We keep getting asked by labs and instrument builders for a straight spacer to put a gauge, valve or pump a bit further off an ultra-high-vacuum chamber: a full nipple with a knife-edge CF40 flange at each end. It goes into slots drawn for a nominal 5 inch part, so anything from 124 to 127 mm face to face fits. Both ends have to mate with any CF40 flange to ISO 3669: 69.3 mm across, 12.7 thick, six 6.7 mm holes on a 58.7 mm circle for M6 or 1/4-28 bolts, knife tip on 41.9 mm and 0.6 to 0.7 mm under the face, 20 degree flank, 48.3 mm recess, and the usual copper gasket, 48.15 mm across and 2 mm thick. People bolt up one end first, and then the holes at the other end point anywhere. They must still get all six bolts in.

It has to work down to 1e-13 mbar, leak less than 1e-9 mbar l/s of helium, pass at least 25 l/s of air in molecular flow, and take bakes at 450 °C like the rest of their pipework. They also want to get helium to each gasket with the joint bolted up. It may hang by one end with 250 N sideways on the free face, from a valve or somebody's hand. Keep it under 0.7 kg, because it gets held one-handed inside a frame while the first bolts go in. An even matt outside on the pipe would match their racks.

Figure on 2,000 a year at a middle price: the seal has to be right, the rest needn't be fancy. We're a turning and milling shop that also welds. We have no face-grooving tools, the nearest being a 2 mm micro boring bar that cuts on its end, and no blasting cabinet, only a tumbler.

---

**What loads it really sees**

The atmosphere is the small load. The large one is the gasket. I estimate 350 N per millimetre of knife edge to seat copper, so a 41.9 mm circle needs π × 41.9 × 350 = 46 kN. Six M6 bolts at 10 Nm give about 10 / (0.2 × 0.006) = 8.3 kN each, 50 kN in all. That is under a tenth more than an estimate, so the seating torque has to be found on a trial joint. That force should stay inside each flange joint and never cross the pipe.

The pipe carries the 250 N side load. Hung by one end, the lever from the free face to the far joint is about 120 mm, or 30 Nm.

**Making the second end line up**

With six holes, the neighbour's pattern can be up to 30 degrees out. An M6 bolt through two 6.7 mm holes forgives 0.7 mm, which is 1.4 degrees on the 58.7 mm circle. Two fixed flanges therefore fail the brief. Making both ends turn works, but adds another close-fitting pair and gains only the choice of which end to tighten first, since one free end takes up any angle.

So one flange is fixed and the other is split in two. A small insert carries the knife edge and is welded to the tube. A loose bolt ring surrounds it and pulls on its back. The ring turns all round and slides 125.2 − 2 × 12.7 = 99.8 mm before it meets the fixed flange. The insert stops it the other way, so it stays captive without a clip.

**One bar or a welded pipe**

Turning the fixed flange and pipe from one 69.3 mm bar would start with about 3.6 kg of steel for 0.4 kg of parts. Drawn tube between turned ends wastes far less.

All four pieces are 304 stainless. It welds without filler, needs no coating in vacuum, is harder than the copper and expands nearly as copper does. Aluminium would lose its strength at 450 °C.

**Choosing the tube**

The tube is 38.1 mm outside with a 1.6 mm wall, leaving a 34.9 mm bore. The long-tube value, 12.1 × 3.49³ / 12.52 = 41 l/s, in series with an entrance of 11.6 × 9.57 = 111 l/s, gives about 30 l/s. That sum runs a tenth high for so short a tube; Clausing's factor of 0.243 gives 27. A 31.75 mm tube with the same wall would give about 16 and fail.

Strength doesn't set the wall. One bar outside makes a hoop stress of 0.1 × 38.1 / 3.2 = 1.2 MPa, and 30 Nm on a section modulus of 1,607 mm³ makes 19 MPa. A 3 mm wall round the same bore would add roughly 0.15 kg and break the mass limit.

**Welds on the vacuum side**

Each tube end bottoms in a 38.3 mm socket, 5.3 mm under the mating face, against a ledge whose bore is also 34.9 mm. The torch reaches this seam through the mouth. A weld outside would leave the socket gap open to the vacuum, where it would give off trapped gas for weeks. Welded inside, the gap belongs to the air. Behind the fixed flange the socket opens to 40 mm, which shortens the narrow gap and leads the tube in.

**Depth of the knife edge**

When the faces meet, the gasket reaches 1.0 mm under each face. A tip 0.65 mm under therefore bites 0.35 mm. The tip has a 0.1 mm land on which its depth is gauged, and it lies below the face, so the fixed flange can stand on a bench. The other end can't: its ring is loose, so the nipple would drop onto the knife edge, and that end needs its cap.

On the fixed flange this is one dimension. On the other end it is the ring's pocket depth less the insert's height: 7.6 − 6.95 = 0.65. With ±0.025 on each, the tip stays between 0.6 and 0.7 mm.

The fixed flange's sealing flank runs toward the recess wall, where our micro bar needs room for its end. I stop the flank 1.5 mm under the face and leave a flat about 0.7 mm wide. It clears the gasket by 0.5 mm. The insert has no wall there, so its flank runs out to the rim.

**The ring on its seat**

The insert's 48.2 mm rim runs in the 48.3 mm pocket with 0.1 to 0.2 mm of play at the limits. Its back bears on the ring's shoulder between 40.0 and 45.8 mm, an area of 391 mm², so 46 kN presses at 118 MPa. The knife circle lies over this seat. A 0.8 mm root radius in the pocket lies outside the contact.

On a level tube the ring drops 0.75 mm and tips nose down; I estimate 1.2 mm at its mouth, or 1.4 at the limits of size. A 30 degree lead-in on the insert, 1.2 mm a side, plus the pocket's 0.2 mm edge break and 0.05 mm of play, catches 1.45 mm and should lift the ring on. With 0.05 mm to spare, that must be tried on parts at those limits.

**Letting helium in**

Flange and ring each have two opposite grooves, 1.6 mm wide, midway between bolt holes. They lead from the rim to the outside of the gasket, and deepen outward from 0.8 mm to 2 mm on the flange and 1.5 mm on the ring. Helium goes in at one and out at the other.

**How each piece is made**

At 2,000 a year, bar work on CNC lathes suits us; forging dies would have little volume to pay for them, and every sealing face would still need turning. Face, recess and knife edge of the fixed flange are cut in one chucking, as are face and pocket of the ring, because those depths make the seal. Holes and grooves follow in one mill set-up. The insert comes from hollow bar and is held by its rim in soft jaws for the second side. The tube is sawn long, faced square at both ends and tumbled matt with its ends plugged.

The tube and bar are bought as stock, and the protective caps ready-made. Gaskets and bolts are the user's.

**Order of assembly**

1. Clean all four pieces.
2. Push the tube into the fixed flange, square it and TIG weld inside under argon.
3. Slide on the ring, pocket toward the free end. It can't be fitted later.
4. Push on the insert, check the length and weld inside.
5. Remove heat tint, clean, leak test, check that the ring turns, and cap both ends.

**Check against the brief**

- Face to face: met. 114.6 + 2 × 5.3 = 125.2 mm, with tolerances of about 0.2 mm, against 124 to 127.
- CF40 interface at both ends: met, with the ring seated. The sizes are drawn to ISO 3669, and the tolerances put the tips 0.6 to 0.7 mm under the faces.
- Bolts at any angle: met if the fixed end is tightened first. The ring turns 360 degrees.
- Mass: met. 80 cm³ of steel is about 0.63 kg, against 0.7.
- Flow: met by calculation, about 27 l/s against 25.
- Side load: met by calculation. Even if only half the tube wall fuses, the weld sees 38 MPa, against a hot yield near 115.
- Helium access: met at both ends, by grooves 0.8 mm deep at the recess.
- Matt pipe: expected from tumbling, to be judged on a sample.
- 1e-13 mbar and helium leak rate: to be tested on welded parts.
- 450 °C bake: to be tested. I estimate 150 to 190 MPa in the flange sections when the gasket seats, under the cold yield of 205, but hot steel yields near 115. A full bake will relax the joint. Flange, ring and insert need a steel that yields above 190 MPa at 450 °C, or a relaxation sum that shows the seal still holds.
- Price: not costed. Stock, machining and welding still have to be priced.

The standard leaves only 1.85 mm between bolt holes and recess. I expect those walls to yield locally before the gasket is fully seated, and the pocket's root to do the same. Before release, an elastic-plastic analysis must show that the tips keep their depth, or the steel must be stronger. Once the gasket is seated, more torque only draws the rims together. The ring can cock if it is pulled on crooked, and must then be squared by hand. A dented knife edge scraps the whole nipple, because the ends are welded; that is the price of having no other seals.

design.py (build123d, millimetres) builds the pieces and their assembly, and ends with product, the parts list, where each made piece names the folder of its shop programs. Its other words: bodies: what moves as one, the first standing still; joins: how the copies of a body hold; joints: a tree, each at 0 in the pose drawn; holds_by: the pair that keeps a setting, or hand, or load; stops: copies that meet at the end of a range; order: each copy with the way it comes from, and how far; show: about six seconds of the product at work; stands: false if it is held, hung or bolted down; mounted: what a wall, door or bench holds; part_of: the larger machine; yearly: how many are made in a year; spec: the ratings, loads, sizes and flows of such a product; fills: oil, gas, sand, potting or vacuum in a vessel, not drawn; tolerances: datums, sizes and fits that matter, by piece.

FILE: design.py
"""CF40 (2.75 inch) full nipple: a tube with one fixed and one rotatable knife-edge flange."""
from math import radians, tan

from build123d import *


LENGTH = 125.2          # face to face, with the bolt ring seated

# Both ends mate as CF40 (DN35CF) flanges to ISO 3669
FLANGE_D = 69.3
FLANGE_T = 12.7
RECESS_D = 48.3         # centres the copper gasket and stops its flow
FIT_BAND = 0.05         # allowed over size on the recesses, and under size on the insert's rim
KNIFE_D = 41.9
KNIFE_DEPTH = 0.65      # tip under the face
KNIFE_LAND = 0.1        # flat on the tip, on which its depth is gauged
STEP_D, FLANK_D = KNIFE_D - KNIFE_LAND, KNIFE_D + KNIFE_LAND
KNIFE_ANGLE = 20        # sealing flank, falling outward
FLOOR_DEPTH = 1.2       # flat inside the knife edge
BORE_D = 34.9
BOLT_CIRCLE = 58.7
BOLTS = 6
BOLT_START = 180 / BOLTS    # the leak grooves lie midway between holes
BOLT_HOLE_D = 6.7       # clears M6 and 1/4-28
RIM_CHAMFER = 0.7
EDGE_BREAK = 0.2        # bolt holes, recess, bore mouths, relief, the insert's rim, the ring's shoulder, tube ends
ROOT_R = 0.3            # turned inside corners
FOOT_DEPTH = 1.5        # the fixed flank ends in a flat at the wall, 0.5 clear of the gasket
FOOT_D = FLANK_D + 2 * (FOOT_DEPTH - KNIFE_DEPTH) / tan(radians(KNIFE_ANGLE))
FOOT_R = 0.1            # between that flat and the wall

# Helium leak-test grooves, which deepen from the recess to the rim
GROOVE_W = 1.6
GROOVE_AT_RECESS = 0.8
FLANGE_GROOVE_AT_RIM = 2
RING_GROOVE_AT_RIM = 1.5

# Tube and its weld sockets
TUBE_D = 38.1
TUBE_WALL = 1.6
SETBACK = 5.3           # tube end under the face
TUBE_L = LENGTH - 2 * SETBACK
SOCKET_D = 38.3
SOCKET_CHAMFER = 0.5    # leads the tube into the insert
RELIEF_D = 40           # open gap round the tube behind the fixed flange
RELIEF_DEPTH = 2

# Rotatable end
POCKET_DEPTH = 7.6      # the ring's shoulder, on which the insert's back bears
POCKET_ROOT_R = 0.8     # where the shoulder carries the gasket's load
INSERT_D = RECESS_D - 0.1       # running fit in the ring's pocket, with 0.1 to 0.2 of play
LEAD_IN = 1.2           # a side, on the insert's back: lifts the ring from where it hangs on the tube
LEAD_IN_ANGLE = 30      # to the axis
LEAD_IN_L = LEAD_IN / tan(radians(LEAD_IN_ANGLE))
RING_BORE_D = 39.6
RING_BACK_CHAMFER = 3.2
RING_TRAVEL = LENGTH - 2 * FLANGE_T     # from its seat to the fixed flange

RING_BACK = 5.3
RING_TURN = 14
FLANGE_TURN = -34
AXIS_Z = FLANGE_D / 2


# Flange, ring and insert have the mating plane at z = 0 and their backs toward -z.
def flank_z(d):
    """Height of the sealing flank at a diameter."""
    return -KNIFE_DEPTH - (d - FLANK_D) / 2 * tan(radians(KNIFE_ANGLE))


def groove_z(r, at_rim):
    """Height of a leak groove's floor at a radius."""
    return -GROOVE_AT_RECESS - (at_rim - GROOVE_AT_RECESS) * (2 * r - RECESS_D) / (FLANGE_D - RECESS_D)


def socket_to_flank(d):
    """Section from the tube socket's bottom through the bore and over the knife edge, out to a diameter."""
    return [(SOCKET_D / 2, -SETBACK), (BORE_D / 2, -SETBACK), (BORE_D / 2, -FLOOR_DEPTH),
            (STEP_D / 2, -FLOOR_DEPTH), (STEP_D / 2, -KNIFE_DEPTH), (FLANK_D / 2, -KNIFE_DEPTH), (d / 2, flank_z(d))]


def corner(section, d, z):
    """The corner of a section at a diameter and height."""
    return section.vertices().sort_by_distance((d / 2, z))[0]


def bolt_disc(section, groove_at_rim):
    """A section revolved, with the bolt holes and two opposite leak grooves."""
    inner, outer = RECESS_D / 2 - 1, FLANGE_D / 2 + 1
    with BuildPart() as disc:
        revolve(section, Axis.Z)
        with PolarLocations(BOLT_CIRCLE / 2, BOLTS, BOLT_START):
            Hole(BOLT_HOLE_D / 2)
        chamfer(disc.edges(Select.LAST).filter_by(GeomType.CIRCLE), EDGE_BREAK)
        with BuildSketch(Plane.XZ):
            Polygon((inner, groove_z(inner, groove_at_rim)), (outer, groove_z(outer, groove_at_rim)),
                    (outer, 0), (inner, 0), align=None)
            mirror(about=Plane.YZ)
        extrude(amount=GROOVE_W / 2, both=True, mode=Mode.SUBTRACT)
    return disc.part


def make_fixed_flange():
    relief_z = RELIEF_DEPTH - FLANGE_T
    with BuildSketch(Plane.XZ) as section:
        Polygon(*socket_to_flank(FOOT_D), (RECESS_D / 2, -FOOT_DEPTH), (RECESS_D / 2, 0), (FLANGE_D / 2, 0),
                (FLANGE_D / 2, -FLANGE_T), (RELIEF_D / 2, -FLANGE_T), (RELIEF_D / 2, relief_z),
                (SOCKET_D / 2, relief_z + (RELIEF_D - SOCKET_D) / 2), align=None)
        chamfer(section.vertices().group_by(Axis.X)[-1], RIM_CHAMFER)
        chamfer([corner(section, RECESS_D, 0), corner(section, BORE_D, -FLOOR_DEPTH),
                 corner(section, RELIEF_D, -FLANGE_T)], EDGE_BREAK)
        fillet([corner(section, STEP_D, -FLOOR_DEPTH), corner(section, SOCKET_D, -SETBACK)], ROOT_R)
        fillet(corner(section, RECESS_D, -FOOT_DEPTH), FOOT_R)
    return bolt_disc(section.sketch.face(), FLANGE_GROOVE_AT_RIM)


def make_bolt_ring():
    with BuildSketch(Plane.XZ) as section:
        Polygon((RECESS_D / 2, 0), (FLANGE_D / 2, 0), (FLANGE_D / 2, -FLANGE_T), (RING_BORE_D / 2, -FLANGE_T),
                (RING_BORE_D / 2, -POCKET_DEPTH), (RECESS_D / 2, -POCKET_DEPTH), align=None)
        chamfer(section.vertices().group_by(Axis.X)[-1], RIM_CHAMFER)
        chamfer([corner(section, RECESS_D, 0), corner(section, RING_BORE_D, -POCKET_DEPTH)], EDGE_BREAK)
        chamfer(corner(section, RING_BORE_D, -FLANGE_T), RING_BACK_CHAMFER)
        fillet(corner(section, RECESS_D, -POCKET_DEPTH), POCKET_ROOT_R)
    return bolt_disc(section.sketch.face(), RING_GROOVE_AT_RIM)


def make_insert():
    with BuildPart() as insert:
        with BuildSketch(Plane.XZ) as section:
            Polygon(*socket_to_flank(INSERT_D), (INSERT_D / 2, LEAD_IN_L - POCKET_DEPTH),
                    (INSERT_D / 2 - LEAD_IN, -POCKET_DEPTH), (SOCKET_D / 2, -POCKET_DEPTH), align=None)
            chamfer(corner(section, SOCKET_D, -POCKET_DEPTH), SOCKET_CHAMFER)
            chamfer([corner(section, INSERT_D, flank_z(INSERT_D)), corner(section, BORE_D, -FLOOR_DEPTH)], EDGE_BREAK)
            fillet([corner(section, STEP_D, -FLOOR_DEPTH), corner(section, SOCKET_D, -SETBACK)], ROOT_R)
        revolve(axis=Axis.Z)
    return insert.part


def make_tube():
    with BuildPart() as tube:
        with BuildSketch():
            Circle(TUBE_D / 2)
            Circle(TUBE_D / 2 - TUBE_WALL, mode=Mode.SUBTRACT)
        extrude(amount=TUBE_L)
        # The outer edges clear the sockets' corners; the inner ones stay square for the welds.
        chamfer(tube.edges().filter_by(GeomType.CIRCLE).group_by(SortBy.RADIUS)[-1], EDGE_BREAK)
    return tube.part


if __name__ == "__main__":
    rotatable_end = Location((0, 0, AXIS_Z), (90, 0, 0))
    fixed_end = Location((0, LENGTH, AXIS_Z), (-90, 0, 0))
    assembly = Compound(children=[
        fixed_end * Rot(Z=FLANGE_TURN) * make_fixed_flange(),  # Fixed flange-1
        fixed_end * Pos(Z=-SETBACK - TUBE_L) * make_tube(),  # Tube-1
        rotatable_end * Pos(Z=-RING_BACK) * Rot(Z=RING_TURN) * make_bolt_ring(),  # Bolt ring-1
        rotatable_end * make_insert(),  # Insert-1
    ])

STEEL = "stainless steel 304"
SERVICE_C = [-200, 450]     # with copper gaskets
WELDMENT = ["Fixed flange-1", "Tube-1", "Insert-1"]
ON_FACE, ON_RECESS = [0, RECESS_D / 2 + 1, 0], [0, RECESS_D / 2, -KNIFE_DEPTH]
ON_SEAT, ON_RIM = [0, RECESS_D / 2 - 2, -POCKET_DEPTH], [0, INSERT_D / 2, -POCKET_DEPTH / 2]
RECESS_FIT = {"at": ON_RECESS, "size": [0, FIT_BAND], "ra": 1.6}
RIM_FIT = {"at": ON_RIM, "size": [-FIT_BAND, 0], "ra": 1.6}
KNIFE_FIT = [{"at": [0, STEP_D / 2, -KNIFE_DEPTH - 0.1], "size": [-0.05, 0.05], "position": 0.05},
             {"at": [0, KNIFE_D / 2, -KNIFE_DEPTH], "place": 0.025, "ra": 0.8},     # the tip
             {"at": [0, FLANK_D / 2 + 0.5, flank_z(FLANK_D + 1)], "position": 0.05, "ra": 0.8}]     # the sealing flank
SOCKET_FIT = [{"at": [0, SOCKET_D / 2, -SETBACK - 1], "size": [0, 0.1]},       # takes tube up to 0.13 over size
              {"at": [0, BORE_D / 2 + 0.5, -SETBACK], "place": 0.05}]
HOLE_FIT = [{"at": [hole.position.X, hole.position.Y, -FLANGE_T / 2], "size": [0, 0.15], "position": 0.2}
            for hole in PolarLocations(BOLT_CIRCLE / 2, BOLTS, BOLT_START)]
product = {
    "name": "CF40 full nipple, 5 inch, with one rotatable flange",
    "yearly": 2000,
    "pieces": {
        "Fixed flange": {"folder": "fixed_flange", "material": STEEL, "finish": "stainless steel"},
        "Tube": {"folder": "tube", "material": STEEL, "finish": "matt stainless steel"},
        "Bolt ring": {"folder": "bolt_ring", "material": STEEL, "finish": "stainless steel"},
        "Insert": {"folder": "insert", "material": STEEL, "finish": "stainless steel"},
    },
    "bodies": {"spool": WELDMENT, "ring": ["Bolt ring-1"]},
    # TIG without filler, all round inside the bore; no outside weld, which would trap gas.
    "joins": [["Tube-1", "Fixed flange-1", "weld"], ["Tube-1", "Insert-1", "weld"]],
    # The ring turns all round and slides freely; in service the bolts to the mating flange hold it
    "joints": [{"name": "ring", "type": "turn-slide", "on": "spool", "moves": "ring", "at": [0, RING_BACK, AXIS_Z],
                "axis": [0, 1, 0], "range": [-RING_BACK, RING_TRAVEL - RING_BACK], "holds_by": "hand"}],
    "stops": [{"joint": "ring.slide", "at": -RING_BACK, "between": ["Bolt ring-1", "Insert-1"]},
              {"joint": "ring.slide", "at": RING_TRAVEL - RING_BACK, "between": ["Bolt ring-1", "Fixed flange-1"]}],
    "order": [{"put": ["Fixed flange-1"]},
              {"put": ["Tube-1"], "from": [0, -1, 0], "travel": 20},
              {"put": ["Bolt ring-1"], "from": [0, -1, 0], "travel": 30},
              {"put": ["Insert-1"], "from": [0, -1, 0], "travel": 20}],
    "show": [{"move": {"ring.slide": 60}, "seconds": 1.5},
             {"move": {"ring.slide": -RING_BACK}, "seconds": 1.5},
             {"move": {"ring.turn": 200}, "seconds": 3}],
    # In service it is bolted into pipework at both ends; the worse case, hung by one end, is stated
    "stands": False, "mounted": ["Fixed flange-1"], "part_of": "vacuum system",
    "fills": [{"in": "Tube-1", "of": "vacuum", "litres": 0.12}],
    # The knife tips lie 0.6 to 0.7 under the faces; at the rotatable end, pocket depth and insert height share that.
    "tolerances": {
        "Fixed flange": {"general": "ISO 2768-mK", "datums": [ON_FACE, ON_RECESS],
                         "features": [RECESS_FIT, *KNIFE_FIT, *SOCKET_FIT, *HOLE_FIT]},
        "Bolt ring": {"general": "ISO 2768-mK", "datums": [ON_FACE, ON_RECESS],
                      "features": [RECESS_FIT, {"at": ON_SEAT, "place": 0.025}, *HOLE_FIT]},
        "Insert": {"general": "ISO 2768-mK", "datums": [ON_SEAT, ON_RIM], "features": [RIM_FIT, *KNIFE_FIT, *SOCKET_FIT]},
        "Tube": {"general": "ISO 2768-mK", "features": [{"at": [0, (TUBE_D - TUBE_WALL) / 2, TUBE_L], "place": 0.1}]},
    },
    "spec": {
        "size": [FLANGE_D, LENGTH - KNIFE_DEPTH, FLANGE_D], "grams": 630,
        "mates": [["Fixed flange-1", "CF40 flange", [0, LENGTH, AXIS_Z], [0, 1, 0]],
                  ["Bolt ring-1", "CF40 flange", [0, 0, AXIS_Z], [0, -1, 0]]],     # with the ring seated
        # Seating a gasket takes about 46 kN, from the bolts through ring, shoulder and insert, or the fixed flange.
        # It puts 120 MPa on the shoulder's face and 180 through its section, against a cold yield of 205.
        # It never reaches welds or tube, and only the outside loads that do are listed
        "loads": [{"in": "Tube-1", "bar": 1},
                  {"on": "Insert-1", "newtons": 250, "way": [0, 0, -1]}],       # a valve or a hand on the free end
        "vacuum": WELDMENT, "wetted": WELDMENT, "mbar": 1e-13,
        "bake_c": SERVICE_C[1], "range_c": SERVICE_C, "celsius": SERVICE_C,
        "flows": [{"of": "vacuum", "in": [0, 3, AXIS_Z], "out": [0, LENGTH - 3, AXIS_Z], "bore": 34.8}],
    },
}
